The regional social fund is about to tender for powered hands, and I want us to bid. Please design a myoelectric prosthetic hand with its forearm socket: left side, one adult size, about 200 a year, each socket fitted to its wearer. Two forearm muscles give the signals. It has to pinch, hold a glass or a key, and point. It's worn bare, in sweat and drizzle.

The fund's list: carry a 10 kg bag hooked on the fingers; take 32 N on one fingertip, 44 N sideways on a finger and 40 N on the thumb tip; let the wearer lean on the fist with 500 N. Four fingers together should grip with 65 N and close within a second, and a grip mustn't let go when the battery dies. One charge lasts 48 hours at 1,000 grips a day, and the clinics' chargers are for 7.4 V packs. The other hand turns the wrist, which then stays put under the bag. Keep the hand under 600 g and everything under 1.2 kg, no more than 190 mm from wrist to fingertip and 85 mm across the palm. Our reference wearer measures 72 mm across the elbow's condyles. His limb ends 110 mm beyond them, and the wrist belongs at 245 mm to match his other arm. A clinic must be able to swap a broken finger within an hour, with hand tools.

The fund's price ceiling means we have to build it for under €4,000, socket included. We have a laminating and plaster room, thermoforming ovens, a sewing bench, a small CNC shop, filament and resin printers, and an electronics bench. Outside we can get castings, mouldings, powder printing, sheet metal, gears, springs, heat treatment, plating and circuit boards.

The designer's answer:

## What one knuckle has to hold

The bag looks like the worst load, but isn't. Hooked near the knuckles, it puts 24.5 N on each finger at up to 30 mm, or 0.74 N m. A fingertip load is worse. One drive curls both joints of a finger, so the tip moves further than the knuckle's turn alone would take it. On a straight finger the lever is 69 mm, plus 34 mm through the coupling: 32 N × 103 mm = 3.3 N m. I estimate 3.7 N m for the thumb's 40 N, and size every joint for that.

Gripping asks less. 65 N on a 55 mm lever, shared by four fingers, is 0.9 N m each. So a finger joint must hold nearly four times what it drives.

## Six drives, and where they fit

One motor pulling cords to all fingers would be lighter. But pointing and pinching would then need a clutch for each finger, and cords stretch. So each finger gets its own drive, and the thumb gets two: one swings it between the side of the palm and opposition, the other flexes it.

The finger drives lie side by side in the palm. Four housings 12.7 mm wide, 17 mm apart, take 64 mm of the 85 allowed. The thumb's rotation drive lies across the palm, and its flexion motor sits inside the thumb's 19 mm barrel.

## Keeping a grip with a dead battery

Gears that run backwards would have to be held by current. At 900:1, 3.3 N m is 3.7 mN m at the motor, about 0.94 A. One loaded finger would drain the 3,450 mAh pack for as long as it held, and let go once that was flat. Brakes would add six more mechanisms. A single-start worm with a lead angle of 4.4° holds at any friction above 0.08. The price is efficiency: I count on 22% through gearbox, worm and thrust faces.

A 12 mm motor gives 5.2 mN m at 1.33 A. With a 36:1 gearbox and a 25-tooth wheel that makes 5.2 × 900 × 0.22 = 1.0 N m, and 17,300 rpm becomes 115°/s. A 10 mm motor gives half the torque and only 36 N of grip, so it serves just the thumb's rotation. The thumb flexes at 2,500:1 for 2.7 N m, as its longer gearbox passes a little less, but at 41°/s a finger would need 2.2 s to close.

3.7 N m on the wheel's 6.25 mm pitch radius is 590 N on module 0.5 teeth. Bronze teeth of this size would yield, so worm and wheel are hardened 420 stainless. The wheel is throated to touch along a line. Against galling, the worm is chromed and the wheel carries a dry film. A 2 mm pin, 3.5 mm from the axis, passes the torque to both ears of the link: 1,057 N over two sections is 166 MPa. The pivots run in bronze bushes, because about 350 N on each would dent ball bearings that fit. Worm thrust goes through a bronze washer and plug into the housing, not into the gearbox.

## Curling a finger with one motor

A second motor in each finger would cost mass and money. Instead, two 1 mm stainless links run from the housing to a crank 7.5 mm behind the middle joint. As the knuckle goes from straight to 78°, that joint goes from 28° to 114°. A torsion spring takes up the play. The little finger's base segment and links are 6 mm shorter.

## Leaning on the fist

500 N must not pass through worm teeth. At 78° two shoulders of the base segment land on toes of the housing. The back shell has solid lobes over index and middle finger that butt on their housings. From there the load goes through 4 mm feet into a milled 7075 chassis. Its thinnest plate, 3 mm over the thumb's rotation housing, sees an estimated 310 MPa.

## A wrist that turns by hand but not under the bag

A friction wrist would drift as it wears. I use eight sprung balls in 24 dimples, so it clicks every 15° over 340°. Eight balls at 34.5 N on a 17.8 mm radius and a 31° flank give 2.95 N m without friction, and about 4.6 N m with a friction of 0.15 at dimple and bore. With half-bent fingers the bag hangs 23 mm off the wrist's axis and asks 2.3 N m; with fully closed fingers it asks 2.9 N m. Springs of 23 N would give 2.0 N m without friction, and so leave almost a third of that load to friction. The springs are wound from 0.8 mm wire, which 34.5 N stresses to about 760 MPa; 0.7 mm wire would see 1,100 MPa.

Two radial screws hold the hand in the wrist ring. A four-pole coaxial plug on the axis stays in the forearm, so no lead is torn when the hand comes off.

## Hanging it all on an elbow

Bag and prosthesis pull with 11 kg, or 108 N. The inner socket has two sprung wings that cup the condyles with 74 mm clear and close to 56 mm above them. I estimate that they hold 160 N.

The 102 g battery would take a 510 g hand to 612 g, over the limit. It goes in the outer socket, in the space between limb and wrist. A carbon laminate would be stiffer, but needs a mould and hand lay-up for every wearer. Both sockets are printed in PA12 from the limb's scan, which needs neither.

## Current and leads

Rest takes 17 mA, and 1,000 grips a day add 25 mA: 0.9 × 3,450 / 42 = 74 hours. The five 12 mm motors alone could draw 5 × 1.33 = 6.7 A at their peak, through a 4 A fuse, so the last squeeze comes two motors at a time. Each motor's six leads run to one board under the back shell. The thumb's bundle crosses both axes in slack loops, held by two clips and a grommet.

## Processes for 200 hands

The machined frames, housings and base segments are milled from 7075; at 800 knuckle housings a year, die-casting tools wouldn't pay. That asks for inside corners that 5 and 3 mm cutters can leave. The sculpted fingertips are investment cast in A356, and their joints are machined. Links are laser cut and reamed. The palm shells are powder printed. Cover, bellows and thumb sleeve are silicone, pressed over mandrels and peeled off. Gearmotors, shaft seals, wrist bushes, electrodes, battery and coaxial plug are bought.

## Assembly, and the broken finger

Each drive is built in its housing, then the finger on it. The fingers go on the chassis, then thumb, base plate, wrist, board, shells and silicone. The socket is built separately, and the hand is pushed in last.

A finger with its drive is one unit, held by two screws and a dowel. To reach it, the clinic turns back the cover, takes off both shells and unplugs one lead. The thumb's bellows is bonded to the cover and to the thumb's sleeve, so all three come off the thumb in one piece; a bond that tears needs redoing.

## Check against the brief

- **Size:** met. The fingertip reaches at most 87 + 35 + 50 = 172 mm of the 190 allowed, and the palm is about 74 mm wide, where 85 are allowed.
- **Mass:** estimated at 510 g for the hand and 960 g in all; to be weighed.
- **Grip:** 4 × 1.0 N m / 55 mm = 73 N on paper; it rests on the 22% and is to be tested.
- **Closing:** 90° in 0.78 s at the motors' free speed; to be tested with friction and springs.
- **Grip types:** independent fingers and a swinging thumb allow them; to be tested with objects. Two electrodes read the two muscles, one to open and one to close; that needs trying on a wearer.
- **Dead battery:** the worms should hold; to be tested, greased and under vibration.
- **Fingertip and thumb loads:** to be tested. There is no overload clutch. The neck of a base segment gives first, at an estimated 7 N m.
- **44 N sideways:** 2.6 N m over bearing lengths 9.3 mm apart is 280 N on each bush, less than the 350 N from a tip load. The whole finger is to be tested.
- **Bag:** each knuckle carries 0.74 N m, a fifth of the 3.7 it is sized for; the elbow's hold is to be tested.
- **Wrist under the bag:** to be tested. With fully closed fingers the bag asks 2.9 N m. The eight balls hold 2.95 N m without any friction, which is only just enough, and about 4.6 N m with it. Springs 2% weak would already lean on friction, so their load tolerance must be settled with the maker before release. The price is that the other hand turns the wrist against those 4.6 N m, which wearers must try.
- **Lean of 500 N:** to be tested.
- **48 hours:** 74 calculated, to be tested. The 7.4 V pack is met.
- **Limb and wrist position:** met for the reference wearer; the wrist sits 245 mm from the condyles, and the cup has 116 mm beyond them for his 110 mm of limb.
- **Sweat and drizzle:** seals, a gasketed bulkhead and drains protect the electrics; to be tested. The knuckles are open, so their gears need cleaning and grease at service, and their life is unproven. A wear test with salt water and grit has to set the service interval before any hand is sold.
- **Finger swap in an hour:** to be tested. Taking the hand off also needs a tool. Silicone glue cures for hours, so redoing the bellows' bond would break the hour. The thumb's sleeve is only stretched over its barrel, so the clinic must draw sleeve, bellows and cover off together and leave their bonds whole; whether the thin silicone stands that is part of the test. If it tears, the bellows needs a joint that opens without glue.
- **€4,000:** not costed, so not shown; parts, outside work and our own hours must be priced for 200 hands before we bid. One worm set for all six joints, three equal fingers, bought gearmotors and printed sockets serve it.

design.py (build123d, millimetres) builds the pieces and their assembly, and ends with product, the parts list, where each made piece names the folder of its shop programs. Its other words: bodies: what moves as one, the first standing still; joins: how the copies of a body hold; joints: a tree, each at 0 in the pose drawn; stops: copies that meet at the end of a range; loops: pins that close a linkage; couples: gears, screws, belts and cables; followers: pushed along until they touch; springs: their two ends; order: each copy with the way it comes from, and how far; show: about six seconds of the product at work; stands: false if it is held, hung or bolted down; mounted: what a wall, door or bench holds; slings: cloth or cord fast to two bodies; yearly: how many are made in a year; spec: the ratings, loads, sizes and flows of such a product; drives: what moves each axis; tools: tool points with their payload; harnesses: wires and cables with their ends, holds and runs, cut to length; tolerances: datums, sizes and fits that matter, by piece. Part 1 of 3:

FILE: design.py
"""Myoelectric left hand with six worm drives, on a forearm socket."""

import functools
import math

from build123d import *


# Hand coordinates: X runs from the rear edge of the wrist ring to the fingers, Y to the back of the hand, Z to the thumb side.
ARM_HEIGHT = 50.4
HAND = Pos(0, 0, ARM_HEIGHT) * Rot(0, 0, -90)
X, Y, Z = Vector(1, 0, 0), Vector(0, 1, 0), Vector(0, 0, 1)
SIDES = (1, -1)

# Shop sizes
LEAD = 0.3  # lead-in chamfer
RUN = 0.03  # running clearance of a reamed hole on a bought pin or shaft
SEAT = 0.01  # the seat of a pivot pin is so much under size, and a p6 dowel so much over
BUSH_PRESS, PIN_PLAY = 0.03, 0.07  # holes that turn on dowels; a bush's bore closes by nearly its interference
CORNER, SMALL_CORNER = 2.6, 1.6  # inside corners that 5 and 3 mm end mills leave
PITCH = {2: 0.4, 2.5: 0.45, 3: 0.5}
CLEARANCE = {2: 2.2, 2.5: 2.7, 3: 3.4}
SUNK_HEAD, SMALL_HEAD = {2: 4.5, 3: 6.7}, 3.8  # ISO 10642, and DIN 965 M2

# Worm set of all six drives. Drive coordinates: Z is the joint's axis, X points from the motor to the nose, Y to the worm
MODULE, WHEEL_TEETH, PRESSURE_ANGLE, BACKLASH = 0.5, 25, 20, 0.08
WORM_D, WORM_LENGTH, WHEEL_WIDTH, WHEEL_D = 6.5, 8, 4, 13.8
WORM_LEAD = math.pi * MODULE
LEAD_ANGLE = math.degrees(math.atan(MODULE / WORM_D))  # 4.4 degrees: the worm holds without current
CENTRES = (WORM_D + MODULE * WHEEL_TEETH) / 2
THROAT_R, HOB_R, GASH_R = WORM_D / 2 - MODULE, WORM_D / 2 + 1.25 * MODULE, 5.9
PIVOT_D, PIVOT_LENGTH, JOINT_D, PIN_D = 3, 12, 2.5, 2
DRIVE_PIN_D, DRIVE_PIN_R, DRIVE_PIN_PRESS = 2, 3.5, 0.015
EAR_R, EAR_HALF, WHEEL_SLOT = 5.3, 3.25, WHEEL_WIDTH + 0.1
FORK_HALF, HOUSING_HALF, BOSS_R = EAR_HALF + 0.1, 6.35, 4.9
NOSE, CHIN, REAR = 9, 4, -13
CHIN_STOP = (4.5, 7.6)  # at the open end the driven link lies on this stretch of the chin; each axis finds its zero there, at half its peak current
FORK_BACK, WINDOW_FRONT, WINDOW_TOP = -7.4, 6, 5.9
WORM_BORE, THRUST_FACE = 8.5, -5.5
WASHER_D, WASHER_T, WASHER_EDGE = WORM_BORE - RUN, 1.5, 0.5
PLUG_THREAD, PLUG_PITCH, PLUG_THREAD_LENGTH, PLUG_SLOT = 9, 0.5, 2.2, 1
PLUG_TAPPED = PLUG_THREAD_LENGTH + 3 * PLUG_PITCH  # two pitches for the tap's lead, and one in hand to set the end play
PLUG_PILOT_D, PLUG_RELIEF = WORM_BORE - 0.02, (8.3, 0.7)
END_PLAY = 0.05
PLUG_LENGTH = NOSE - WORM_LENGTH / 2 - END_PLAY
SHAFT_D, SHAFT_FLAT, SHAFT_END = 3, 1.25, 7.8
PILOT_D, PILOT_LENGTH, PILOT_FLAT = 6, 4, 2.6
SET_SCREW_X = REAR + PILOT_LENGTH / 2
SEAL_WIDTH, SEAL_FRONT = 2, -6.7
BEARING_D, FLANGE_D, FLANGE_T = 5, 7, 0.8  # plain bushes: 350 N on each would dent a ball bearing of this size
BEARING_LENGTH = HOUSING_HALF - FLANGE_T - EAR_HALF - END_PLAY
FINGER_MOTOR, THUMB_MOTOR, ROTATION_MOTOR = (12, 36, 10), (12, 39, 13), (10, 26, 10)  # diameter, whole length, length of the gearbox
THUMB_FACE, THUMB_FLATS = -7.7, 11  # the thumb's longer gearbox has no pilot: it is sunk in its housing, and keyed by two flats
THUMB_SEAL_FRONT = THRUST_FACE - 0.1
ENCODER_D, ENCODER_LENGTH = 9.6, 4

# Fingers: the knuckle's X and Z, the splay, and the bend of the knuckle as posed
FINGERS = {"index": (85, 25.5, 4.5, 41), "middle": (87, 8.5, 1.5, 46), "ring": (81, -8.5, -1.5, 43), "little": (75, -25.5, -4.5, 46)}
KNUCKLE_Y, KNUCKLE_RANGE = -1, (-12, 78)  # a metal stop at each end; at the closed one the pads just reach the palm
ANCHOR, EYE_R, LUG_HALF = (-4.5, -7), 2.2, 4.65
FIST_STOP, TOE_R = (8, 9.8), 1.3  # in a fist this stretch of the base segment's underside lies on the toes of both lugs
FOOT_END, FOOT_T, FOOT_SCREWS, FOOT_DOWEL = -29, 4, (-16.5, -25.5), -21
DOWEL_GRIP = 3  # the dowel stands out so far, for pliers to draw it when a finger is changed
BASE_LENGTH, BASE_HALF, BASE_HEEL, BASE_TOP, BASE_BOTTOM, BASE_EDGE = 35, 7.3, 11.7, 11, -3.6, 0.5
BASE_GAP, BASE_OPEN, BASE_SLOT_END = 12.3, 10, 8.4
SHORTER = 6  # the little finger's base segment and links
BASE_HOLE, BASE_HOLE_D = (16.5, 2), 2
BASE_GROOVE, BASE_GROOVE_FROM, BASE_GROOVE_FLOOR = 7, 14.5, 5.3
LINK_SLOT, LINK_SLOT_FLOOR = 1.6, (0.4, 4.9)  # at the heel, and where the segment opens
SHOULDER_HALF = BASE_GAP / 2 - LINK_SLOT
LINK_LENGTH, LINK_T, LINK_WIDTH, LINK_BOW = 35, 1, 3, (7, -3.2)
SHORT_LINK_LENGTH = LINK_LENGTH - SHORTER
LINK_Z = LUG_HALF + 0.1
LINK_RIVET, MIDDLE_RIVET = (PIN_D, 2 * (LINK_Z + LINK_T), 3, 0.3), (JOINT_D, 2 * BASE_HALF, 4, 0.6)  # diameter, grip, and the head's diameter and height
RIVET_PRESS, RIVET_SEAT, RIVET_WALL, RIVET_ROLL = 0.02, 1, 0.35, (0.4, 0.3)
CRANK, CRANK_ANGLE = 7.5, 175
HUB_R, HUB_HALF, END_ROOT = 3.6, 4.5, 4.4
BUSH_D, BUSH_LENGTH, BUSH_FLANGE_D, BUSH_FLANGE_T = 3.5, 1.8, 4.6, 1.55
SPRING_WIRE, SPRING_R, SPRING_COILS, SPRING_PITCH, SPRING_LEGS, SPRING_SLOT = 0.6, 3.2, 7, 0.62, (11.5, 7), 5.5
SPRING_ROOM, SPRING_SEAT, SPRING_RISE, SPRING_PRELOAD = 5, 9.5, 22, 120  # degrees: the long leg's rise out of its hole, and the wind-up as posed
SPRING_KNEE = 2 * SPRING_WIRE  # the radius of the short leg's bend
LEG_HOLE_D, LEG_HOLE_DEPTH, ARBOR_D, ARBOR_LENGTH = 1.6, 5, 5, SPRING_SLOT - 0.3
# Rows of a sculpted body: X, least and greatest Y, least and greatest Z, and how full the section is (2: an ellipse)
END_ROWS = [(END_ROOT, -4.4, 4.4, -5.2, 5.2, 3.2), (10, -6, 5.4, -5.8, 5.8, 2.4), (17, -4.6, 5.2, -5.3, 5.3, 2.3), (24, -4, 5.3, -5, 5, 2.3),
            (34, -6.5, 1.8, -4.6, 4.6, 2.3), (45, -9.2, -2.8, -3.8, 3.8, 2.2)]
SHORT_ROWS = [(END_ROOT, -4.4, 4.4, -5.2, 5.2, 3.2), (9, -5.5, 5, -5.6, 5.6, 2.4), (13, -4.7, 4.9, -5.2, 5.2, 2.3), (18, -4.2, 4.7, -4.8, 4.8, 2.3),
              (25, -6, 1.9, -4.4, 4.4, 2.3), (33, -8.4, -2.2, -3.7, 3.7, 2.2)]
END_DOME = 5
END_PAD, SHORT_PAD = ((28, -2), (51, -8.2)), ((21, -2), (39, -7.4))  # the face that the pad is bonded to

# Thumb
ROTATION_AXIS = (35, -15.5, 12.5)
THUMB_TILT, TILT_RANGE = 14, (4, 84)  # from the palm's normal toward the thumb side
THUMB_SPREAD, SPREAD_RANGE = 28, (3, 63)  # from the line of the forearm
FLEXION_AXIS, THUMB_ANCHOR = (-12.5, -20), (-15.5, -24.6)  # on the carrier
SPINE, CARRIER_TAIL, ARM_Z, ARM_EYE_R = (-7.2, -12.8), (-21, -11), (-9.6, -7.6), 2.6
WING_HALF, WING_FRONT, WING_T, WING_SCREW, KEY_TOP = 12.3, -7.4, 3, (-10.2, 9.4), 14.6
WING_DOWEL, WING_LONG = -13.4, -15.6
RAIL_R, RAIL_GAP, RAIL_START, RAIL_END = 8.65, 12.3, -5, -40.5
GEARBOX_CORNER, THUMB_FORK_BACK = 3.6, -10.2
BARREL_D, BARREL_BORE, BARREL_START, BARREL_END, BARREL_WALL = 19, 17.4, -21, -44, 1
NECK_D, NECK_BORE, NECK_END, NECK_HALF = 15, 10.4, -48, 6.2
BARREL_SCREW_X, BARREL_PIP = -25.5, (-33.5, 2, 0.3)  # the pip is blind: X, diameter and depth
BARREL_SINK, CONE_RELIEF = SMALL_HEAD / 2 - 1 + 0.25, 0.1  # the heads lie under the barrel's curve, and stay off the rails
TIP_AXIS, TIP_LUG_R, TIP_LUG_HALF = (-53, 13.3), 3.2, 2.45
LINK_WINDOW = (4.8, 9.7, 1.6)  # from and to in Y, width
WIPER_T, WIPER_SQUEEZE, WIPER_SLIT = 3, 0.2, (8.4, 0.6)  # the slit's end in Y, and its width
THUMB_LINK_LENGTH, THUMB_LINK_BOW, THUMB_CRANK, THUMB_CRANK_ANGLE = 54.5, (23, -0.9), 6.3, 55
THUMB_LINK_Z = -HOUSING_HALF - 0.1 - LINK_T
TIP_ROWS = [(6.2, -4, 10, -7.2, 7.2, 2.9), (11, -3.6, 12.4, -7.8, 7.8, 2.4), (17.5, -2.8, 11, -7.3, 7.3, 2.3), (25, -2.6, 5, -5.5, 5.5, 2.2)]
TIP_DOME, TIP_PAD, TIP_SLOT, TIP_SLOT_END = 5, ((9.5, 3.1), (32, -0.3)), 8.1, 5.5
TIP_SCREW, TIP_PIN_LENGTH = (10, -3.2), 12
HEAD_D, HEAD_T, STUD_LENGTH = 3.6, 0.8, 3.15
TRUNNION_LENGTH, TRUNNION_D, TRUNNION_DEPTH, TRUNNION_FLANGE = 32, 4.5, 2.8, (5.5, 0.6)
TRUNNION_SEAT = TRUNNION_D + 0.3
BUNDLE_D, CLIP_WIDTH, CLIP_T, CLIP_SCREW = 2.15, 4.4, 1, 4.2
FRAME_CLIP, CARRIER_CLIP = Pos(-11.4, 6.2, HOUSING_HALF) * Rot(0, 0, 180), Pos(-8.8, sum(SPINE) / 2, EAR_HALF) * Rot(0, 0, 90)
SLEEVE_ROWS = [(-31.5, -3.8, 22.2, -12.5, 12.5, 2.1), (-19, -5.5, 22, -13.3, 13.3, 2.2), (-9, -10.5, 21.7, -14.5, 14.5, 2.3),
               (-1, -9, 21.2, -14.3, 14.3, 2.3), (4, -6, 20.4, -13.2, 13.2, 2.3)]
SLEEVE_DOME, SLEEVE_WALL, SLEEVE_CUFF, SLEEVE_COLLAR, SLEEVE_MOUTH = 9, 1.5, 2, 2, 12.8
BOOT_ROOT, BOOT_WAY, BOOT_WALL, BOOT_LAP = (27.8, -14.5, 15.5), (-7, -26.5, 3.8), 0.6, 2.5
BOOT_ROWS = [(-13, -11, 11, -11, 11, 2), (-7, -15.8, 16, -16, 16, 2), (-1, -17, 17, -16.3, 17, 2), (6, -16.5, 18, -15.6, 17.3, 2),
             (11, -16, 19.5, -15.8, 17, 2), (16, -15.5, 19.8, -17, 16, 2), (21, -14.6, 17.3, -16.3, 14.5, 2), (27, -13, 13, -13, 13, 2)]
CREASES = [((0.6, 1, 7.6), 13.6), ((0.9, 1.2, 11.6), 13.5), ((1, 0, 15.6), 12.5)]  # the centre and radius of each crease's root
CREASE_TILT, CREASE_R, CREASE_FLANK, CREASE_ROOM = 18, 0.5, 6, 1.8

# Palm. The four numbers of fullness: back and palm on the thumb side, palm and back on the little finger's side
PALM_ROWS = [(9, -23, 23, -22.3, 22.6, 2), (18, -22.3, 22.6, -28.5, 26, (2.3, 2.3, 2.4, 2.5)), (27, -20, 22.2, -33.5, 29.5, (2.7, 2.7, 3, 3.3)),
             (40, -18, 22, -36.5, 32.7, (2.8, 2.8, 3.2, 4)), (58, -16.5, 21.2, -37.3, 34.7, (2.9, 2.8, 3, 4)),
             (76, -15, 19.8, -37, 35.7, (3, 2.8, 3, 3.6)), (106, -13.6, 18.9, -36.4, 37.1, (3.3, 2.8, 3, 3.4))]
COVER_T, SHELL_T, HOOD_T, SEAM, BOND = 1, 1.1, 1.2, 0.15, 0.05
SHELL_SPLIT = -5.5
PANEL_THUMB_SIDE = [(5, 14.5), (18, 20.5), (40, 27.8), (58, 31), (68, 32.8), (73, 35.5), (73, 42)]  # X, Z
PANEL_CORNER, PANEL_CORNER_R = (77.5, -1.2), 4.7  # X, Y
PANEL_FAR_SIDE = [(5, -11), (18, -17), (35, -25.5), (48, -30), (55, -33.5), (57.5, -37), (57.5, -42)]
PALM_FRONT = [(58.5, -42), (65, -25), (71.5, -8), (76.5, 10), (76.5, 26), (75.5, 42)]  # X, Z
HOOD_PLAN = [(72, -42), (81, -34), (85, -26), (85.5, -18), (91, -9), (93, -0.5), (102.3, 8.5), (97, 17.5), (100.6, 26), (97, 42)]  # X, Z: a lobe over each knuckle
HOOD_SIDE = [(78, SHELL_SPLIT), (82, -3.8), (88.5, -1), (92.3, 4.5), (93.7, 12.2), (101.5, 15.8), (105, 26)]  # X, Y
BUMPERS, BUMPER_TIP, BUMPER_FLOOR, BUMPER_HALF, BUMPER_RAKE = ("index", "middle"), 16.5, 14, 5, 10  # the two foremost lobes are solid, and butt on their housings' noses
RIBS, RIB_FIRST, RIB_STEP, RIB_WIDTH, RIB_HEIGHT, RIB_SPAN = 9, 30, 4.8, 2.4, 0.6, (-24, -8)
WEB_RIBS, WEB_RIB, WEB_STEP, WEB_WIDTH = 3, [(61.5, 19), (63.5, 26), (66, 30.5)], 3.4, 1.8  # short ribs under the index finger: X, Z along the first
BUTTONS = [(22, 12.3, 24.6), (40, 12, 30.7), (58, 14, 46), (68, 3, 35), (22, 18, -23.5), (38, 18, -31), (52, 14, -35.3)]  # X, and the way from the axis
PALM_BUTTONS = [(16, -21, -7), (27, -20, -6), (38, -18, -6), (49, -17, 4), (49, -16, 12)]  # round the thumb's opening
BUTTON_D, BUTTON_NECK, BUTTON_HEAD = 2.6, 0.95, (3.6, 0.7)
THUMB_OPENING = (45, -2)  # as far as this X, from this Z
CHASSIS_Y = (-1.8, 2.2)
LEG_Y, LEG_LENGTH, LEG_Z, LEG_SCREWS, NOTCH_END = -10, 7, (8.5, 15.5), (-0.1, -7.3), 22
LEG_THREAD, LEG_DOWEL_DEPTH, LEG_DOWEL_OUT = 6.3, 4, 2
LEG_DOWEL_POSITION = 0.02  # tolerance of the dowels' holes, of which each pair is cut in one set-up
GROOVE_FLOOR = ROTATION_AXIS[1] + KEY_TOP + 0.1  # 3 mm of chassis stay: 310 MPa when the wearer leans on the knuckles with 500 N
SIDE_SCREWS = [(24.5, 23.8), (57, 30.8), (57, -33.3), (24.5, -27.8)]  # X, and Z of the chassis' edge
PALM_SCREWS, PALM_BOSS_D, PALM_SEAT = [(51, 19), (48, -11), (25.5, -15)], 7.4, 2
CHASSIS_WINDOWS = [(46.5, 10.7, 6, 7), (44, -22, 7, 11)]  # X, Z, length, width
GROMMET_AT, GROMMET_D, GROMMET_FLANGE = (23.3, CHASSIS_Y[0], -3.8), 4.2, (5.8, 0.8)
POSTS, POST_D, POST_STUD = [(33.5, 14.4), (61, 15.8), (57, -15.9)], 3.2, 3
BOARD_Y, BOARD_T = 15.2, 0.8
BOARD_OUTLINE = [(24, 18), (40, 18), (44, 19), (64, 19), (64, -17), (61, -25), (40, -25), (40, -18), (24, -18)]  # X, Z
# Sockets on the board: X, Z, and whether on its underside. Index to little finger, thumb rotation, thumb flexion
MOTOR_SOCKETS = [(27.3, 9.7, False), (27.3, -0.3, False), (27.3, -10.3, False), (43.3, -19.8, False), (27.3, -12.8, True), (27.3, 12.8, True)]
WRIST_SOCKET, WRIST_NETS = (29.5, 0), ("VBAT", "VBAT", "GND", "GND", "OPEN", "CLOSE")

# Wrist. Its pieces have Z along the forearm, X to the back of the hand and Y to the thumb side
WRIST = Plane.YZ.location
RING_D, RING_FACE, RING_SPIGOT_D = 50, 5.5, 46
RING_BOND, RING_FLOOR, RING_END, RING_WAY = -16, -22.1, -25.1, 28
RING_GROOVES, RING_GROOVE = (-4.5, -13.5), (2, 0.6)
RING_SLOTS, RING_SLOT, RING_SLOT_DEPTH, RING_SLOT_ANGLE = 8, 2.5, 0.7, 110
RING_SCREW_ANGLE, RING_SCREW_Z, RING_SCREW_R = 106, -8, 26.3
COLLAR_D, COLLAR_TIP, COLLAR_SINK = 7, 3.8, 5.6
CROWN_D, CROWN_PLAY, CROWN_FACE, CROWN_END, CROWN_WELL = 42, 0.06, 4, -20, 27  # the well takes a 17 mm socket spanner
WRIST_BUSH, WRIST_FLANGE = (15, 17, 9), (23, 1)  # ISO 3547 flanged bush
PLATE_D, PLATE_Z = 47, (5.8, 10.5)
JOURNAL_D, JOURNAL_STEP, JOURNAL_END, JOURNAL_BORE, JOURNAL_THREAD, JOURNAL_PITCH = WRIST_BUSH[0] - 0.04, -13.5, -19.5, 10, 14, 0.75
LOCK_T, LOCK_FLATS, LOCK_COLLAR = 4.5, 17, (22, 1.8)
DETENTS, DETENT_R, DIMPLE_D, DIMPLE_ANGLE, BALL_D, DETENT_DEPTH = 24, 17.8, 2.8, 118, 4, 16
DISC_D, DISC_T = 41.5, 1.5
DETENT_SPRING, BALLS = (0.8, 3.9), 8  # wire and outside diameter; eight balls at 34.5 N hold 2.95 N m without friction, and the rated bag asks up to 2.9
STOP_R, STOP_GROOVE, STOP_DEPTH, STOP_PIN_D, STOP_PIN_LENGTH, WRIST_SWING = 13.3, 3.3, 2.2, 3, 8, 170
FLANGE_RECESS = 25  # for the front bush's flange; it opens into the stop pin's groove
COAX_FLANGE, COAX_SCREW_R, COAX_BOSS, COAX_PINS = (38, 2), 16.3, (26, 3.5), (4, 2.54, 1)  # the pins' number, pitch and holes
KEY_ANGLE, KEY_LENGTH = 22.5, 8
FUSE_BOARD_T, FUSE_BOARD_SCREWS = 1.6, [(0, 10), (0, -10)]

# Hardened dowels: diameter and length
DOWELS = {"Pivot pin": (PIVOT_D, PIVOT_LENGTH), "Trunnion pin": (PIVOT_D, TRUNNION_LENGTH), "Crank pin": (PIN_D, 14), "Tip pin": (JOINT_D, TIP_PIN_LENGTH),
          "Stop pin": (STOP_PIN_D, STOP_PIN_LENGTH), "Foot dowel": (PIN_D, 10), "Leg dowel": (PIN_D, LEG_DOWEL_DEPTH + LEG_DOWEL_OUT), "Key pin": (PIVOT_D, KEY_LENGTH)}

# Socket
SOCKET_ROWS = [(-296, -44.5, 55.5, -49, 49, 2), (-250, -44.5, 55.5, -49, 49, 2), (-200, -44.5, 55.5, -49, 49, 2), (-170, -43.5, 52.5, -47.5, 47.5, 2),
               (-125, -40, 48, -44, 44, 2), (-90, -36.5, 45.5, -41, 41, 2), (-65, -33.5, 43, -38, 38, 2), (-50, -31, 40, -35.5, 35.5, 2),
               (-30, -27.5, 35, -31, 31, 2), (-12, -25.6, 29, -27, 27, 2), (0, -25, 25, -25, 25, 2)]
SOCKET_WALL = 2.5
BRIM = [(-202, 56), (-207, 45), (-222, 32), (-262, 21), (-289, 3), (-284, -22), (-262, -42), (-252, -56)]  # X, Z
BRIM_R, BRIM_SCREW, BRIM_SEAT = 1, (-197, 0), 48.2
# The inner socket's wings stand free of the outer socket and spring. They cup the elbow's condyles, 72 mm across, and close to 56 above them
WING_ROWS = [(-296, -36.5, 47.5, -44, 44, 2.3), (-281, -29, 40, -43, 43, 2.3), (-266, -25.5, 36.5, -43, 43, 2.3), (-245, -34.5, 45.5, -44, 44, 2.3), (-226, -39, 50, -45, 45, 2.15)]
WING_SLOT, WING_SLOT_WIDTH = (-217, -20), 6  # X and Z of the root of the slot that parts each wing from the elbow's rest
LINER_ROWS = [(-176, -34, 43, -41.5, 41.5, 2), (-161, -31, 40, -37.5, 37.5, 2), (-149, -28.5, 37, -33.5, 33.5, 2)]
LINER_DOME, LINER_SEAT, LINER_WALLS = 22, 10, [3, 3, 3, 3, 3.5, 4, 4, 2.8, 2.2, 2.2]
BULKHEAD, LEDGE, LEDGE_SEAT = (-141, -137), 5, 2
GASKET_T, GASKET_GAP, LEAD_HOLES = 3, 2, [(28.6, 24.6), (-20.2, 24.6)]  # Y, Z
DRAINS, DRAIN_D, WEEP_D = (-115, -65), 3, 2  # degrees round the forearm, on its underside
ELECTRODE, ELECTRODES = (27, 18, 9.5), [(-161, 36.7, -13), (-161, -27.8, 11)]  # X, Y and turn of the skin face
PEG_D, PEG_X, PEG_Z, PEG_LENGTH, GUIDE_WALL, GUIDE_TOP, GUIDE_PLAY = 3, 7, 3.4, 1.8, 3.5, 6, 0.2
LIP_T, LIP_GRIP = 1, 0.3
BACKING, BACKING_GAP = (20, 12, 4), 2.8
BATTERY, BATTERY_AT, TRAY_WALL, TRAY_SCREW_Z = (68, 19, 37), (-87, 4, 0), 1.5, 24
STRAP, CUSHION_T, CUSHION_GAP, TRAY_WINDOW, TRAY_PLAY = (56, 12, 1), 2, 1.4, (12, 28), 0.6
PORT_AT, PORT_D, PORT_LENGTH, PORT_BOSS_D, PORT_RECESS = (-40, 4, -32), 18, 9, 24, 10
HEADERS, HEADER_WIDTH, HEADER_HEIGHT = {3: (4, 8.4), 2: (-4, 5.9)}, 6.3, 3.4  # Nano-Fit headers, side by side on the port's back: Y and length, by their pins


# ---------------------------------------------------------------- features

def turned(profile, at=(0, 0, 0), along=Z):
    """A solid of revolution from (radius, height) corners."""
    face = Face(Wire.make_polygon([(r, 0, z) for r, z in profile]))
    return Solid.revolve(face, 360, Axis.Z).moved(Plane(at, z_dir=along).location)


def rod(d, at, along, length, mode=Mode.ADD):
    add(Solid.make_cylinder(d / 2, length, Plane(at, z_dir=along)), mode=mode)


def bore(d, at, along, depth, lead=0.0):
    """Cuts a hole, with a chamfer or countersink of that width at its mouth."""
    mouth = [(d / 2 + lead, 0), (d / 2, lead)] if lead else [(d / 2, 0)]
    add(turned([(0, 0), *mouth, (d / 2, depth), (0, depth)], at, along), mode=Mode.SUBTRACT)


def tapped(d, at, along, depth):
    """Cuts a blind thread, and the tap drill's run-out under it."""
    bore(d, at, along, depth)
    bore(d - PITCH[d], at, along, depth + 2 * PITCH[d])


def block(xs, ys, zs):
    """A box between two values on each axis."""
    return Solid.make_box(*(abs(b - a) for a, b in (xs, ys, zs)), Plane((min(xs), min(ys), min(zs))))


def belt(*discs):
    """The face inside a line drawn counterclockwise round discs (x, y, radius). A negative radius is an inside corner, none a sharp one."""
    discs = [(Vector(d[0], d[1]), d[2] if len(d) > 2 else 0) for d in discs]
    spans = []
    for (p, r), (q, s) in zip(discs, discs[1:] + discs[:1]):
        way = (q - p).normalized().rotate(Axis.Z, math.degrees(math.asin((r - s) / (q - p).length)))
        spans.append((p + way.cross(Z) * r, q + way.cross(Z) * s, way))
    edges = []
    for (start, end, way), (after, _, _) in zip(spans, spans[1:] + spans[:1]):
        edges.append(Edge.make_line(start, end))
        if (after - end).length > 1e-6:
            edges.append(Edge.make_tangent_arc(end, way, after))
    return Face(Wire(edges))


def pocket(xs, ys, r):
    """A rectangle between two values on each axis, with round corners."""
    (x0, x1), (y0, y1) = sorted(xs), sorted(ys)
    return belt((x0 + r, y0 + r, r), (x1 - r, y0 + r, r), (x1 - r, y1 - r, r), (x0 + r, y1 - r, r))


def prism(face, axis, start, end):
    """A face drawn in (Y, Z), (X, Z) or (X, Y), extruded along the remaining axis."""
    plane, way = {"X": (Plane.YZ, X), "Y": (Plane.XZ, Y), "Z": (Plane.XY, Z)}[axis]
    return Solid.extrude(Pos(way * start) * plane.location * face, way * (end - start))


def curved(*runs):
    """A face bounded by runs of points: each is a spline or a single corner, and straight lines join them."""
    edges = []
    for run, after in zip(runs, runs[1:] + runs[:1]):
        if len(run) > 1:
            edges.append(Edge.make_spline([Vector(*p) for p in run]))
        edges.append(Edge.make_line(run[-1], after[0]))
    return Face(Wire(edges))


def polar(r, angle):
    return r * math.cos(math.radians(angle)), r * math.sin(math.radians(angle))


def heading(way):
    return math.degrees(math.atan2(way.Y, way.X))


# ---------------------------------------------------------------- sculpted bodies

def section(x, y0, y1, z0, z1, *fullness):
    """A closed outline across X; each quarter is a superellipse."""
    points = []
    for k in range(24):
        c, s = polar(1, 15 * k + 195)
        n = fullness[(k + 13) % 24 // 6]
        r = (abs(c) ** n + abs(s) ** n) ** (-1 / n)
        points.append(Vector(x, (y0 + y1 + (y1 - y0) * r * c) / 2, (z0 + z1 + (z1 - z0) * r * s) / 2))
    return Wire([Edge.make_spline(points, periodic=True, parameters=list(range(25)))])


def evenly(rows, count):
    """Rows at even steps, on curves through the given ones that never overshoot them."""
    steps = [math.hypot(b[0] - a[0], max(abs(v - u) for u, v in zip(a[1:5], b[1:5]))) for a, b in zip(rows, rows[1:])]
    rates = [[(v - u) / h for u, v in zip(a, b)] for a, b, h in zip(rows, rows[1:], steps)]
    slopes = [rates[0], *([2 * p * q / (p + q) if p * q > 0 else 0 for p, q in zip(a, b)] for a, b in zip(rates, rates[1:])), rates[-1]]
    for i in range(count):
        s, k = i * sum(steps) / (count - 1), 0
        while k < len(steps) - 1 and s > steps[k]:
            s, k = s - steps[k], k + 1
        t, h = s / steps[k], steps[k]
        yield [(1 + 2 * t) * (1 - t) ** 2 * a + t * (1 - t) ** 2 * h * p + t * t * (3 - 2 * t) * b + t * t * (t - 1) * h * q
               for a, b, p, q in zip(rows[k], rows[k + 1], slopes[k], slopes[k + 1])]


def inset(rows, wall):
    """The rows of the face that lies one wall further in; wall may be a list with a value for each row."""
    out = []
    for k, row in enumerate(rows):
        a, b = rows[max(k - 1, 0)], rows[min(k + 1, len(rows) - 1)]
        depth = wall[k] if isinstance(wall, list) else wall
        out.append((row[0], *(row[i] + depth * math.hypot(1, (b[i] - a[i]) / (b[0] - a[0])) * (1 if i % 2 else -1) for i in range(1, 5)), row[5]))
    return out


def body(rows, dome=0, count=24):
    """A smooth solid through the rows; a dome of that depth closes it beyond the last."""
    rows = [(*r[:5], *(r[5] if isinstance(r[5], tuple) else [r[5]] * 4)) for r in rows]
    x, y0, y1, z0, z1, *fullness = rows[-1]
    for angle in range(12, 85, 12) if dome else ():
        wide, high = polar(1, angle)
        dy, dz = (y1 - y0) * (1 - wide) / 2, (z1 - z0) * (1 - wide) / 2
        rows.append((x + dome * high, y0 + dy, y1 - dy, z0 + dz, z1 - dz, *fullness))
    return Solid.make_loft([section(*r) for r in evenly(rows, count)])


# ---------------------------------------------------------------- worm drive

@functools.cache
def make_worm():
    """Single start, right-handed. It slides on the flat of the motor's shaft, so that thrust goes into the housing."""
    tip, root, end = WORM_D / 2 + MODULE, WORM_D / 2 - 1.25 * MODULE, WORM_LENGTH / 2
    half_gap = lambda r: WORM_LEAD / 4 + (r - WORM_D / 2) * math.tan(math.radians(PRESSURE_ANGLE))
    gap = Face(Wire.make_polygon([(r, 0, side * half_gap(r)) for r, side in ((root, -1), (tip + 0.1, -1), (tip + 0.1, 1), (root, 1))]))
    turn = Solid.sweep(gap, Edge.make_helix(WORM_LEAD, WORM_LEAD, WORM_D / 2), is_frenet=True)
    with BuildPart() as worm:
        add(turned([(0, -end), (tip - LEAD, -end), (tip, LEAD - end), (tip, end - LEAD), (tip - LEAD, end), (0, end)]))
        for k in range(-4, 4):
            add(Pos(0, 0, k * WORM_LEAD) * turn, mode=Mode.SUBTRACT)
        with BuildSketch():
            Circle((SHAFT_D + RUN) / 2)
            split(bisect_by=Plane.YZ.offset(SHAFT_FLAT + RUN), keep=Keep.BOTTOM)
        extrude(amount=WORM_LENGTH, both=True, mode=Mode.SUBTRACT)
    return worm.part


def tooth_gap(z):
    """What a hob of the worm's form takes out between two teeth, at z from the wheel's middle: its section there rolls as a rack on the pitch circle."""
    pitch_r, slope = MODULE * WHEEL_TEETH / 2, math.tan(math.radians(PRESSURE_ANGLE))
    root, top = CENTRES - math.sqrt(HOB_R ** 2 - z ** 2), pitch_r + 1.1 * MODULE

    def rolled(x, side, flank=True):
        r = math.hypot(CENTRES - x, z)
        y = side * (WORM_LEAD / 4 + BACKLASH / 2 - (r - WORM_D / 2) * slope) + MODULE / 2 * math.asin(z / r)
        touch = (pitch_r - x) / (side * slope * (CENTRES - x) / r + MODULE / 2 * z / r ** 2) if flank else 0
        return Vector(x, touch, z).rotate(Axis.Z, math.degrees((y - touch) / pitch_r))

    left, right = ([rolled(root + (top - root) * k / 4, side) for k in range(5)] for side in SIDES)
    floor = min(root, GASH_R)
    return curved([rolled(floor, 1, False)], left, right[::-1], [rolled(floor, -1, False)])


@functools.cache
def make_worm_wheel():
    """Throated: its teeth wrap the worm and touch it along 6 mm of line, at 0.65 GPa in a finger's full grip and 1.1 GPa in the thumb's.
    Hardened, since bronze teeth of this size would yield; lapped, and coated with a dry film, so that no bare steel meets the worm's chrome. It runs in MoS2 paste."""
    r, half = WHEEL_D / 2, WHEEL_WIDTH / 2
    with BuildPart() as wheel:
        Cylinder(r, WHEEL_WIDTH)
        Torus(CENTRES, THROAT_R, mode=Mode.SUBTRACT)
        gap = loft([tooth_gap((half + 0.1) * k / 3) for k in range(-3, 4)], mode=Mode.PRIVATE)
        with PolarLocations(0, WHEEL_TEETH, 180 / WHEEL_TEETH):
            add(gap, mode=Mode.SUBTRACT)
        for side in SIDES:
            bore(PIVOT_D + RUN, Z * side * half, -Z * side, half, LEAD)
        with Locations((DRIVE_PIN_R, 0)):
            Hole((DRIVE_PIN_D + RUN) / 2)
    return wheel.part


def make_pin(d, length, lead=0.2):
    with BuildPart() as pin:
        Cylinder(d / 2, length, align=(Align.CENTER, Align.CENTER, Align.MIN))
        chamfer(pin.edges().filter_by(GeomType.CIRCLE), lead)
    return pin.part


def make_dowel(name):
    d, length = DOWELS[name]
    return make_pin(d + SEAT, length)


def make_round(profile):
    """A piece that is turned and nothing else."""
    with BuildPart() as piece:
        with BuildSketch(Plane.XZ):
            Polygon(*profile, align=None)
        revolve(axis=Axis.Z)
    return piece.part


def make_tube(bore_d, outer_d, length):
    return make_round([(bore_d / 2, 0), (outer_d / 2, 0), (outer_d / 2, length), (bore_d / 2, length)])


def make_drive_pin():
    """Hardened, and pressed into both ears for good. It is no fuse: the rated 3.7 N m shear it with 165 MPa, a fifth of its yield."""
    return make_pin(DRIVE_PIN_D + DRIVE_PIN_PRESS, 2 * EAR_HALF - 0.1, 0.1)


def make_thrust_washer():
    """Also the shaft's rear bearing, so that the gearbox takes no side load. Its chamfer clears the wheel."""
    inside, r = (SHAFT_D + RUN) / 2, WASHER_D / 2
    return make_round([(inside, 0), (r, 0), (r, WASHER_T - WASHER_EDGE), (r - WASHER_EDGE, WASHER_T), (inside, WASHER_T)])


def make_thrust_plug():
    """Closes the nose and sets the worm's end play; thread-locked. Its pilot centres it in the worm's bore, and it carries the shaft's round journal."""
    r, pilot, relief, neck = PLUG_THREAD / 2, PLUG_PILOT_D / 2, PLUG_RELIEF[0] / 2, PLUG_LENGTH - PLUG_THREAD_LENGTH
    with BuildPart() as plug:
        add(turned([(0, 0), (pilot - WASHER_EDGE, 0), (pilot, WASHER_EDGE), (pilot, neck - PLUG_RELIEF[1]), (relief, neck - PLUG_RELIEF[1]), (relief, neck),
                    (r, neck), (r, PLUG_LENGTH), (0, PLUG_LENGTH)]))
        bore(2 * SHAFT_FLAT + RUN, (0, 0, 0), Z, PLUG_LENGTH, 0.2)
        with Locations((0, 0, PLUG_LENGTH)):
            Box(2 * PLUG_THREAD, PLUG_SLOT, 2 * PLUG_SLOT, mode=Mode.SUBTRACT)
    return plug.part


def fillet_to_boss(y, side):
    """The inside corner between the bearing boss and a face at y that looks down, on the nose's side (1) or the motor's (-1)."""
    return side * math.sqrt((BOSS_R + CORNER + 0.02) ** 2 - (y - CORNER) ** 2), y - CORNER, -CORNER


HOUSING_FRONT = [(0, 0, BOSS_R), fillet_to_boss(CHIN, 1), (CHIN_STOP[1], CHIN), (NOSE, CHIN + LEAD)]
HOUSING_TOP = CENTRES + HOUSING_HALF
FOOT_TOP = CHASSIS_Y[0] - KNUCKLE_Y
WING_TOP = CHASSIS_Y[0] - ROTATION_AXIS[1]


def arch(half, bottom):
    """The end view of a housing: upright sides under a half circle about the worm."""
    return belt((bottom, half), (bottom, -half), (CENTRES, 0, half))


def stop_face(turn):
    """The inside corner and the outer end of the face on a driven link that meets the chin, when the housing is turned so far against the link."""
    root, end = (Vector(x, y).rotate(Axis.Z, turn) for x, y in zip(CHIN_STOP, (CHIN + CORNER, CHIN)))
    return (root.X, root.Y, -CORNER), (end.X, end.Y)


def drive_seats(screw_way, back=FORK_BACK):
    """Cuts what all six housings share: fork, bearing seats, the motor's set screw, and one stepped bore for plug, worm, washer, seal and motor."""
    add(prism(pocket((back, 2 * NOSE), (-FORK_HALF, FORK_HALF), CORNER), "Y", -3 * EAR_R, CHIN), mode=Mode.SUBTRACT)
    add(prism(pocket((back, WINDOW_FRONT), (-FORK_HALF, FORK_HALF), CORNER), "Y", 0, WINDOW_TOP), mode=Mode.SUBTRACT)
    for side in SIDES:
        bore(BEARING_D, Z * side * HOUSING_HALF, -Z * side, HOUSING_HALF)
        bore(FLANGE_D + 0.1, Z * side * HOUSING_HALF, -Z * side, FLANGE_T)
    nose = (NOSE, CENTRES, 0)
    bore(WORM_BORE, nose, -X, NOSE - THRUST_FACE)
    bore(PLUG_THREAD, nose, -X, PLUG_TAPPED)
    bore(PILOT_D, (REAR, CENTRES, 0), X, -REAR, LEAD)
    bore(2, (SET_SCREW_X, CENTRES, 0), screw_way, RAIL_R)


def make_knuckle_housing():
    """Its foot lies under the chassis. Its two lugs anchor the finger's links, and their toes take a lean on the fist past the worm: 150 MPa at 6.5 N m."""
    sole, cheek = FOOT_TOP - FOOT_T, ANCHOR[1] + EYE_R + 1
    back = [(NOSE, HOUSING_TOP + 1), (REAR, HOUSING_TOP + 1), (REAR, FOOT_TOP), (FOOT_END, FOOT_TOP), (FOOT_END, sole)]
    toe, instep = (Vector(x, BASE_BOTTOM - r).rotate(Axis.Z, -KNUCKLE_RANGE[1]) for x, r in zip(reversed(FIST_STOP), (TOE_R, -CORNER)))
    heel = ANCHOR[0] - EYE_R - CORNER
    lug = [(heel, sole - CORNER, -CORNER), (ANCHOR[0], sole - CORNER - 0.5, EYE_R), (toe.X, toe.Y, TOE_R), (instep.X, instep.Y, -CORNER)]
    with BuildPart() as housing:
        extrude(belt(*HOUSING_FRONT, *back, (heel, sole), (ANCHOR[0] - 1, cheek - CORNER, -CORNER), fillet_to_boss(cheek, -1)), HOUSING_HALF, both=True)
        extrude(belt(*HOUSING_FRONT, *back, *lug), LUG_HALF, both=True)
        add(prism(arch(HOUSING_HALF, -3 * EAR_R), "X", FOOT_END, NOSE), mode=Mode.INTERSECT)
        drive_seats(Z)
        with Locations(ANCHOR):
            Hole((PIN_D + PIN_PLAY) / 2)
        for x in FOOT_SCREWS:
            bore(CLEARANCE[2.5], (x, sole, 0), Y, FOOT_T)
        bore(PIN_D + RUN, (FOOT_DOWEL, sole, 0), Y, FOOT_T, LEAD)
    return housing.part


def make_rotation_housing():
    """Its back is keyed in a shallow groove of the chassis; two wings are screwed beside it, and the longer one is dowelled."""
    belly = CENTRES - HOUSING_HALF
    with BuildPart() as housing:
        extrude(belt(*HOUSING_FRONT, (NOSE, KEY_TOP), (REAR, KEY_TOP), (REAR, belly), fillet_to_boss(belly, -1)), HOUSING_HALF, both=True)
        add(block((REAR, WING_FRONT), (WING_TOP - WING_T, WING_TOP), (WING_LONG, WING_HALF)))
        drive_seats(-Y)
        bore(PIN_D + RUN, (WING_SCREW[0], WING_TOP - WING_T, WING_DOWEL), Y, WING_T, LEAD)
        for side in SIDES:
            bore(CLEARANCE[2.5], (WING_SCREW[0], WING_TOP, side * WING_SCREW[1]), -Y, WING_T)
    return housing.part


def clip_hole(clip):
    return (clip * Pos(0, CLIP_SCREW, 0)).position


def make_thumb_frame():
    """The thumb's worm housing, with a socket for the gearbox, and a rail over and under the motor for the barrel to slide on."""
    top, r, half = CENTRES + RAIL_R, (THUMB_MOTOR[0] + RUN) / 2, (THUMB_FLATS + RUN) / 2
    with BuildPart() as frame:
        extrude(belt(*HOUSING_FRONT, (NOSE, top), (RAIL_END, top), (RAIL_END, 0), fillet_to_boss(0, -1)), HOUSING_HALF, both=True)
        add(block((RAIL_START, NOSE), (CENTRES, top), (-RAIL_R, RAIL_R)) - prism(arch(HOUSING_HALF, 0), "X", RAIL_START, NOSE), mode=Mode.SUBTRACT)
        add(block((RAIL_END, REAR), (CENTRES - RAIL_GAP / 2, CENTRES + RAIL_GAP / 2), (-RAIL_R, RAIL_R)), mode=Mode.SUBTRACT)
        add(prism(pocket((CENTRES - r, CENTRES + r), (-half, half), GEARBOX_CORNER), "X", REAR, THUMB_FACE), mode=Mode.SUBTRACT)
        with BuildSketch(Plane.YZ.offset(RAIL_END)), Locations((CENTRES, 0)):
            Circle(2 * RAIL_R)
            Circle(RAIL_R - 0.01, mode=Mode.SUBTRACT)
        extrude(amount=BARREL_START - RAIL_END, mode=Mode.SUBTRACT)
        drive_seats(Y, THUMB_FORK_BACK)
        for side in SIDES:
            bore(2, (BARREL_SCREW_X, CENTRES + side * BARREL_D / 2, 0), -Y * side, BARREL_D / 4, BARREL_SINK + CONE_RELIEF)
        tapped(2, clip_hole(FRAME_CLIP), -Z, 3.5)
    return frame.part


# ---------------------------------------------------------------- fingers

def link_slot(length):
    """The side view of a link's slot, run out at both ends."""
    run, (y0, y1) = length - BASE_OPEN - BASE_HEEL, LINK_SLOT_FLOOR
    return [(BASE_HEEL - run, 2 * y0 - y1), (BASE_HEEL + 2 * run, 2 * y0 - y1), (BASE_HEEL + 2 * run, 2 * y1 - y0)]


def cheek_hole(length):
    return BASE_HOLE[0] - (BASE_LENGTH - length) / 2.5, BASE_HOLE[1]


def leg_hole(length):
    """The mouth of the blind hole that hides the spring's long leg, which bears on its roof there."""
    x, y = polar(SPRING_R + SPRING_WIRE / 2, SPRING_RISE + 90)
    roof = y - (BASE_OPEN + x) * math.tan(math.radians(SPRING_RISE))
    return length - BASE_OPEN, round(roof - LEG_HOLE_D / 2, 2), round(SPRING_HALF, 2)


def make_base_segment(length=BASE_LENGTH):
    """Two ears take the worm wheel, and a shoulder beside each is the fist's stop; the links pass through two slots, under three-cornered cheeks."""
    cheek = belt((BASE_HEEL + 1, BASE_BOTTOM + 1, 1), (length, 0, -BASE_BOTTOM), (BASE_HEEL + 1.5, BASE_TOP - 1.5, 1.5))
    root, _ = stop_face(KNUCKLE_RANGE[0])
    neck = root[1] + (BASE_HEEL - CORNER - root[0]) * math.tan(math.radians(KNUCKLE_RANGE[0]))  # the open finger's tongue lies on the housing's chin
    tongue = belt((0, 0, EAR_R), (5, BASE_BOTTOM - CORNER, -CORNER), (BASE_HEEL + 2, BASE_BOTTOM), (BASE_HEEL + 2, neck + 1), (BASE_HEEL, neck + 1),
                  (BASE_HEEL - CORNER, neck, -CORNER), root)
    with BuildPart() as segment:
        extrude(cheek, BASE_HALF, both=True)
        chamfer(segment.edges().filter_by(Plane.XY), BASE_EDGE)
        extrude(tongue, EAR_HALF, both=True)
        add(prism(tongue, "Z", -SHOULDER_HALF, SHOULDER_HALF) & across(FIST_STOP[0], length))
        for side in SIDES:
            add(prism(belt(*link_slot(length)), "Z", side * SHOULDER_HALF, side * BASE_GAP / 2), mode=Mode.SUBTRACT)
        add(prism(pocket((-2 * EAR_R, BASE_SLOT_END), (-WHEEL_SLOT / 2, WHEEL_SLOT / 2), SMALL_CORNER), "Y", -BASE_TOP, BASE_TOP), mode=Mode.SUBTRACT)
        add(prism(pocket((length - BASE_OPEN, 2 * length), (-BASE_GAP / 2, BASE_GAP / 2), CORNER), "Y", -BASE_TOP, BASE_TOP), mode=Mode.SUBTRACT)
        add(prism(pocket((BASE_GROOVE_FROM, length), (-BASE_GROOVE / 2, BASE_GROOVE / 2), CORNER), "Y", BASE_GROOVE_FLOOR, BASE_TOP), mode=Mode.SUBTRACT)
        bore(PIVOT_D - SEAT, Z * EAR_HALF, -Z, 2 * EAR_HALF, LEAD)
        bore(JOINT_D, (length, 0, BASE_HALF), -Z, 2 * BASE_HALF, LEAD / 2)
        with Locations((DRIVE_PIN_R, 0)):
            Hole(DRIVE_PIN_D / 2)
        bore(LEG_HOLE_D, leg_hole(length), -X, LEG_HOLE_DEPTH)
        with Locations(cheek_hole(length)):
            Hole(BASE_HOLE_D / 2)
    return segment.part


def make_short_base_segment():
    return make_base_segment(BASE_LENGTH - SHORTER)


def link_blank(length, bow, eye_r):
    """A flat link with an eye at each end and one bend."""
    with BuildPart() as link:
        with BuildSketch():
            for x in (0, length):
                add(belt((x, 0, LINK_WIDTH / 2), (*bow, LINK_WIDTH / 2)))
            with Locations((0, 0), (length, 0)):
                Circle(eye_r)
        extrude(amount=LINK_T)
    return link.part


def make_finger_link(length=LINK_LENGTH):
    """Its bend clears the bearing boss. Two rivets join a pair of links."""
    with BuildPart() as link:
        add(link_blank(length, LINK_BOW, EYE_R))
        with Locations((0, 0), (length, 0)):
            Hole(PIN_D / 2)
    return link.part


def make_short_finger_link():
    return make_finger_link(SHORT_LINK_LENGTH)


def rivet_tail(d):
    """How far a rivet's hollow end stands out before it is rolled."""
    (wide, thick), hole = RIVET_ROLL, d / 2 - RIVET_WALL
    return round(thick * ((d / 2 + wide) ** 2 - hole ** 2) / ((d - SEAT) ** 2 / 4 - hole ** 2), 2)


def rivet(d, grip, head_d, head_t, rolled=True):
    """Semi-tubular, and tight only under its head. The hollow end rolls down to the solid shank, which so sets the joint's side play."""
    r, seat, hole, head, half = (d - SEAT) / 2, (d + RIVET_PRESS) / 2, d / 2 - RIVET_WALL, head_d / 2, grip / 2
    roll, end = d / 2 + RIVET_ROLL[0], -half - (RIVET_ROLL[1] if rolled else rivet_tail(d))
    tail = [(roll, end), (roll, -half), (r, -half)] if rolled else [(r, end)]
    return make_round([(0, -half), (hole, -half), (hole, end), *tail, (r, half - RIVET_SEAT - 0.2), (seat, half - RIVET_SEAT), (seat, half),
                       (head, half), (head, half + head_t / 2), (head - head_t, half + head_t), (0, half + head_t)])


def make_link_pin():
    return rivet(*LINK_RIVET)


def make_middle_pin():
    return rivet(*MIDDLE_RIVET)


def pad_room(seat, side):
    """What a pad takes of a tip: all that lies beyond its seat, on that side in Y."""
    (x0, y0), (x1, y1) = seat
    return prism(curved([(x0, y0)], [(x1, y1)], [(x1, y1 + side * 20)], [(x0 - 3, y0 + side * 20)]), "Z", -20, 20)

def end_casting(rows, seat, allowance=0.0):
    """allowance: on both faces of the hub, which are milled."""
    hub = belt((*polar(CRANK, CRANK_ANGLE), EYE_R), (0, 0, HUB_R), (END_ROOT, 0.3 - HUB_R), (END_ROOT, HUB_R - 0.3), (0, 0, HUB_R))
    with BuildPart() as casting:
        add(body(rows, END_DOME, 30))
        add(pad_room(seat, -1), mode=Mode.SUBTRACT)
        extrude(hub, HUB_HALF + allowance, both=True)
    return casting.part


def end_segment(rows, seat):
    """The links push on the crank behind the hub; the spring lies in a slot between the two bushes."""
    across = (-SPRING_SLOT / 2, SPRING_SLOT / 2)
    with BuildPart() as segment:
        add(end_casting(rows, seat))
        add(prism(pocket((-2 * CRANK, SPRING_ROOM), across, SMALL_CORNER), "Y", -2 * HUB_R, 2 * HUB_R), mode=Mode.SUBTRACT)
        add(prism(pocket((0, SPRING_SEAT), across, SMALL_CORNER), "Y", -2 * HUB_R, SPRING_WIRE / 2 - SPRING_R), mode=Mode.SUBTRACT)
        Hole(BUSH_D / 2)
        with Locations(polar(CRANK, CRANK_ANGLE)):
            Hole((PIN_D + PIN_PLAY) / 2)
    return segment.part


def make_end_segment():
    return end_segment(END_ROWS, END_PAD)


def make_short_end_segment():
    return end_segment(SHORT_ROWS, SHORT_PAD)


def tip_pad(rows, dome, seat, side):
    with BuildPart() as pad:
        add(body(rows, dome, 30))
        add(pad_room(seat, side), mode=Mode.INTERSECT)
    return pad.part


def make_finger_pad():
    return tip_pad(END_ROWS, END_DOME, END_PAD, -1)


def make_short_finger_pad():
    return tip_pad(SHORT_ROWS, END_DOME, SHORT_PAD, -1)


def flanged_bush(pin_d, seat_d, length, flange_d, flange_t):
    """Free on its pin and tight in its seat; the flange stands on z = 0."""
    inside, outside = (pin_d + PIN_PLAY) / 2, (seat_d + BUSH_PRESS) / 2
    return make_round([(inside, -length), (outside - 0.15, -length), (outside, LEAD - length), (outside, 0), (flange_d / 2, 0), (flange_d / 2, flange_t), (inside, flange_t)])


def make_pivot_bush():
    """Its inner end stands a little out of the cheek, for the ear to run on."""
    return flanged_bush(PIVOT_D, BEARING_D, BEARING_LENGTH, FLANGE_D, FLANGE_T)


def make_joint_bush():
    return flanged_bush(JOINT_D, BUSH_D, BUSH_LENGTH, BUSH_FLANGE_D, BUSH_FLANGE_T)


def make_spring_arbor():
    """Loose on the middle pin, it keeps the spring's coils on the joint's axis."""
    return make_tube(JOINT_D + 0.1, ARBOR_D, ARBOR_LENGTH)


def make_finger_spring():
    """Straightens the finger, so that links and worm bear on one side: 10 N mm open and 23 closed, where the finger's weight asks under 9.
    Closing the finger winds it tighter."""
    with BuildPart() as spring:
        with BuildSketch():
            Circle(SPRING_R + SPRING_WIRE / 2 + 0.01)
            Circle(SPRING_R - SPRING_WIRE / 2 - 0.01, mode=Mode.SUBTRACT)
        extrude(amount=SPRING_HALF + SPRING_WIRE / 2 + 0.01, both=True)
        rod(SPRING_WIRE, (*polar(SPRING_R, SPRING_RISE + 90), SPRING_HALF), (*polar(-1, SPRING_RISE), 0), SPRING_LEGS[0])
        with BuildLine(Plane(-Z * SPRING_HALF, x_dir=polar(1, MIDDLE_BEND))) as leg:
            FilletPolyline((SPRING_R, 0), (SPRING_R, -SPRING_R), (SPRING_LEGS[1], -SPRING_R), radius=SPRING_KNEE)
        with BuildSketch(leg.wire() ^ 0):
            Circle(SPRING_WIRE / 2)
        sweep()
    return spring.part


# ---------------------------------------------------------------- thumb

def make_thumb_carrier():
    """Two pairs of ears at right angles, each with a worm wheel and a stop face; a tail for the second support, and an arm that anchors the thumb's link."""
    (fx, fy), (near, far), (tail, tail_front) = FLEXION_AXIS, SPINE, CARRIER_TAIL
    waist, brow = fx - 2 - CORNER, (near + far) / 2  # these leave room for the sleeve
    flexion_stop = [(fx + x, fy + y, *r) for x, y, *r in reversed(stop_face(180 - SPREAD_RANGE[1]))]
    root, end = [(y, z, *r) for z, y, *r in stop_face(-TILT_RANGE[1])]
    with BuildPart() as carrier:
        extrude(belt((tail, EAR_HALF), (tail, -EAR_HALF), (waist, -EAR_HALF - CORNER, -CORNER), (waist, far + 1.5, -CORNER), *flexion_stop, (fx, fy, EAR_R),
                     (fx + EAR_R + CORNER, far - CORNER, -CORNER), (-EAR_HALF, far), (-0.5, brow - CORNER, -CORNER), (EAR_HALF - 1, brow), (EAR_HALF, brow + 1),
                     (EAR_HALF, 0), (-EAR_HALF, 0), (-EAR_HALF - SMALL_CORNER, near + SMALL_CORNER, -SMALL_CORNER),
                     (tail_front + SMALL_CORNER, near + SMALL_CORNER, -SMALL_CORNER), (tail_front, EAR_HALF)), EAR_HALF, both=True)
        add(prism(belt((0, 0, EAR_R), root, end, (end[0], -EAR_HALF), (-EAR_R - 0.1, -EAR_HALF - CORNER, -CORNER)), "X", -EAR_HALF, EAR_HALF))
        add(block((fx - 2, fx + EAR_R), SPINE, (ARM_Z[0], 0)))
        add(prism(belt((fx + EAR_R, far), (fx - 2, far), (*THUMB_ANCHOR, ARM_EYE_R)), "Z", *ARM_Z))
        add(block((-WHEEL_SLOT / 2, WHEEL_SLOT / 2), (near, -near), (near, -near)), mode=Mode.SUBTRACT)
        add(block((tail, 0), (far, 2 * fy), (-WHEEL_SLOT / 2, WHEEL_SLOT / 2)), mode=Mode.SUBTRACT)
        bore(PIVOT_D - SEAT, X * tail, X, EAR_HALF - tail)
        bore(PIVOT_D + RUN, X * tail, X, tail_front - tail, LEAD)
        bore(DRIVE_PIN_D, (EAR_HALF, -DRIVE_PIN_R, 0), -X, 2 * EAR_HALF)
        bore(PIVOT_D - SEAT, (fx, fy, EAR_HALF), -Z, 2 * EAR_HALF, LEAD)
        bore(DRIVE_PIN_D, (fx, fy + DRIVE_PIN_R, EAR_HALF), -Z, 2 * EAR_HALF)
        bore(PIN_D, (*THUMB_ANCHOR, ARM_Z[0]), Z, ARM_Z[1] - ARM_Z[0], LEAD)
        tapped(2, clip_hole(CARRIER_CLIP), -Z, 4)
    return carrier.part


def make_lead_clip():
    """Clamps the thumb motor's lead, which runs along X, on each side of the flexion joint."""
    r, outer = BUNDLE_D / 2, BUNDLE_D / 2 + CLIP_T
    with BuildPart() as clip:
        extrude(belt((-CLIP_WIDTH / 2, 0), (CLIP_WIDTH / 2, 0), (0, CLIP_SCREW, CLIP_WIDTH / 2)), CLIP_T)
        add(prism(belt((-outer, 0), (outer, 0), (0, r, outer)), "X", -CLIP_WIDTH / 2, CLIP_WIDTH / 2))
        add(prism(belt((-r, 0), (r, 0), (0, r, r)), "X", -CLIP_WIDTH, CLIP_WIDTH), mode=Mode.SUBTRACT)
        with Locations((0, CLIP_SCREW)):
            Hole(CLEARANCE[2] / 2 + 0.1)
    return clip.part


def make_thumb_barrel():
    """A tube over the motor, with the lug of the end joint on its closed end. X is its axis."""
    r, lug_y = BARREL_D / 2, TIP_AXIS[1] - CENTRES
    floor, neck_floor = BARREL_END + BARREL_WALL, NECK_END + BARREL_WALL
    y0, y1, width = LINK_WINDOW
    with BuildPart() as barrel:
        add(turned([(0, NECK_END), (NECK_D / 2, NECK_END), (NECK_D / 2, BARREL_END), (r - LEAD, BARREL_END), (r, BARREL_END + LEAD), (r, BARREL_START),
                    (BARREL_BORE / 2 + LEAD, BARREL_START), (BARREL_BORE / 2, BARREL_START - LEAD), (BARREL_BORE / 2, floor), (NECK_BORE / 2, floor),
                    (NECK_BORE / 2, neck_floor), (0, neck_floor)], along=X))
        extrude(belt((TIP_AXIS[0], lug_y, TIP_LUG_R), (NECK_END, -2.5), (NECK_END, lug_y + TIP_LUG_R)), TIP_LUG_HALF, both=True)
        for side in SIDES:
            add(block((NECK_END, BARREL_END), (-r, r), (side * NECK_HALF, side * r)), mode=Mode.SUBTRACT)
            bore(CLEARANCE[2], (BARREL_SCREW_X, side * r, 0), -Y * side, r / 2, BARREL_SINK - 0.1)
        add(prism(pocket((y0 - CENTRES, y1 - CENTRES), (-NECK_HALF, -NECK_HALF - width), 0.55), "X", BARREL_END, floor), mode=Mode.SUBTRACT)
        bore(BARREL_PIP[1], (BARREL_PIP[0], 0, r), -Z, BARREL_PIP[2])
        with Locations((TIP_AXIS[0], lug_y)):
            Hole(BUSH_D / 2)
    return barrel.part


def make_link_wiper():
    """Greased closed-cell foam that shuts the barrel behind its window: it is tight on motor and bore, and the link slides in its slit."""
    end, width = WIPER_SLIT
    with BuildPart() as wiper:
        with BuildSketch():
            Circle(BARREL_BORE / 2 + WIPER_SQUEEZE)
            Circle(THUMB_MOTOR[0] / 2 - 2 * WIPER_SQUEEZE, mode=Mode.SUBTRACT)
            with Locations((end - CENTRES, THUMB_LINK_Z + LINK_T / 2)):
                Rectangle(BARREL_D, width, align=(Align.MAX, Align.CENTER), mode=Mode.SUBTRACT)
        extrude(amount=WIPER_T)
    return wiper.part


def tip_casting():
    crank = polar(THUMB_CRANK, THUMB_CRANK_ANGLE)
    root = TIP_ROWS[0][0] + 2
    with BuildPart() as casting:
        add(body(TIP_ROWS, TIP_DOME, 30))
        extrude(belt((0, 0, HUB_R), (root, -2), (root, crank[1] + EYE_R), (*crank, EYE_R)), HOUSING_HALF, both=True)
        add(pad_room(TIP_PAD, 1), mode=Mode.SUBTRACT)
    return casting.part


def make_thumb_tip():
    """Forked over the barrel's lug. X runs to the tip, Y to the pad."""
    with BuildPart() as tip:
        add(tip_casting())
        add(block((-2 * HUB_R, TIP_SLOT_END), (-2 * HUB_R, 4 * HUB_R), (-TIP_SLOT / 2, TIP_SLOT / 2)), mode=Mode.SUBTRACT)
        Hole((JOINT_D - SEAT) / 2)
        with Locations(polar(THUMB_CRANK, THUMB_CRANK_ANGLE)):
            Hole(PIN_D / 2)
        bore(5, (*TIP_SCREW, 0), -Y, 2)
        tapped(2, (*TIP_SCREW, 0), Y, 3.8)
    return tip.part


def make_thumb_pad():
    return tip_pad(TIP_ROWS, TIP_DOME, TIP_PAD, 1)
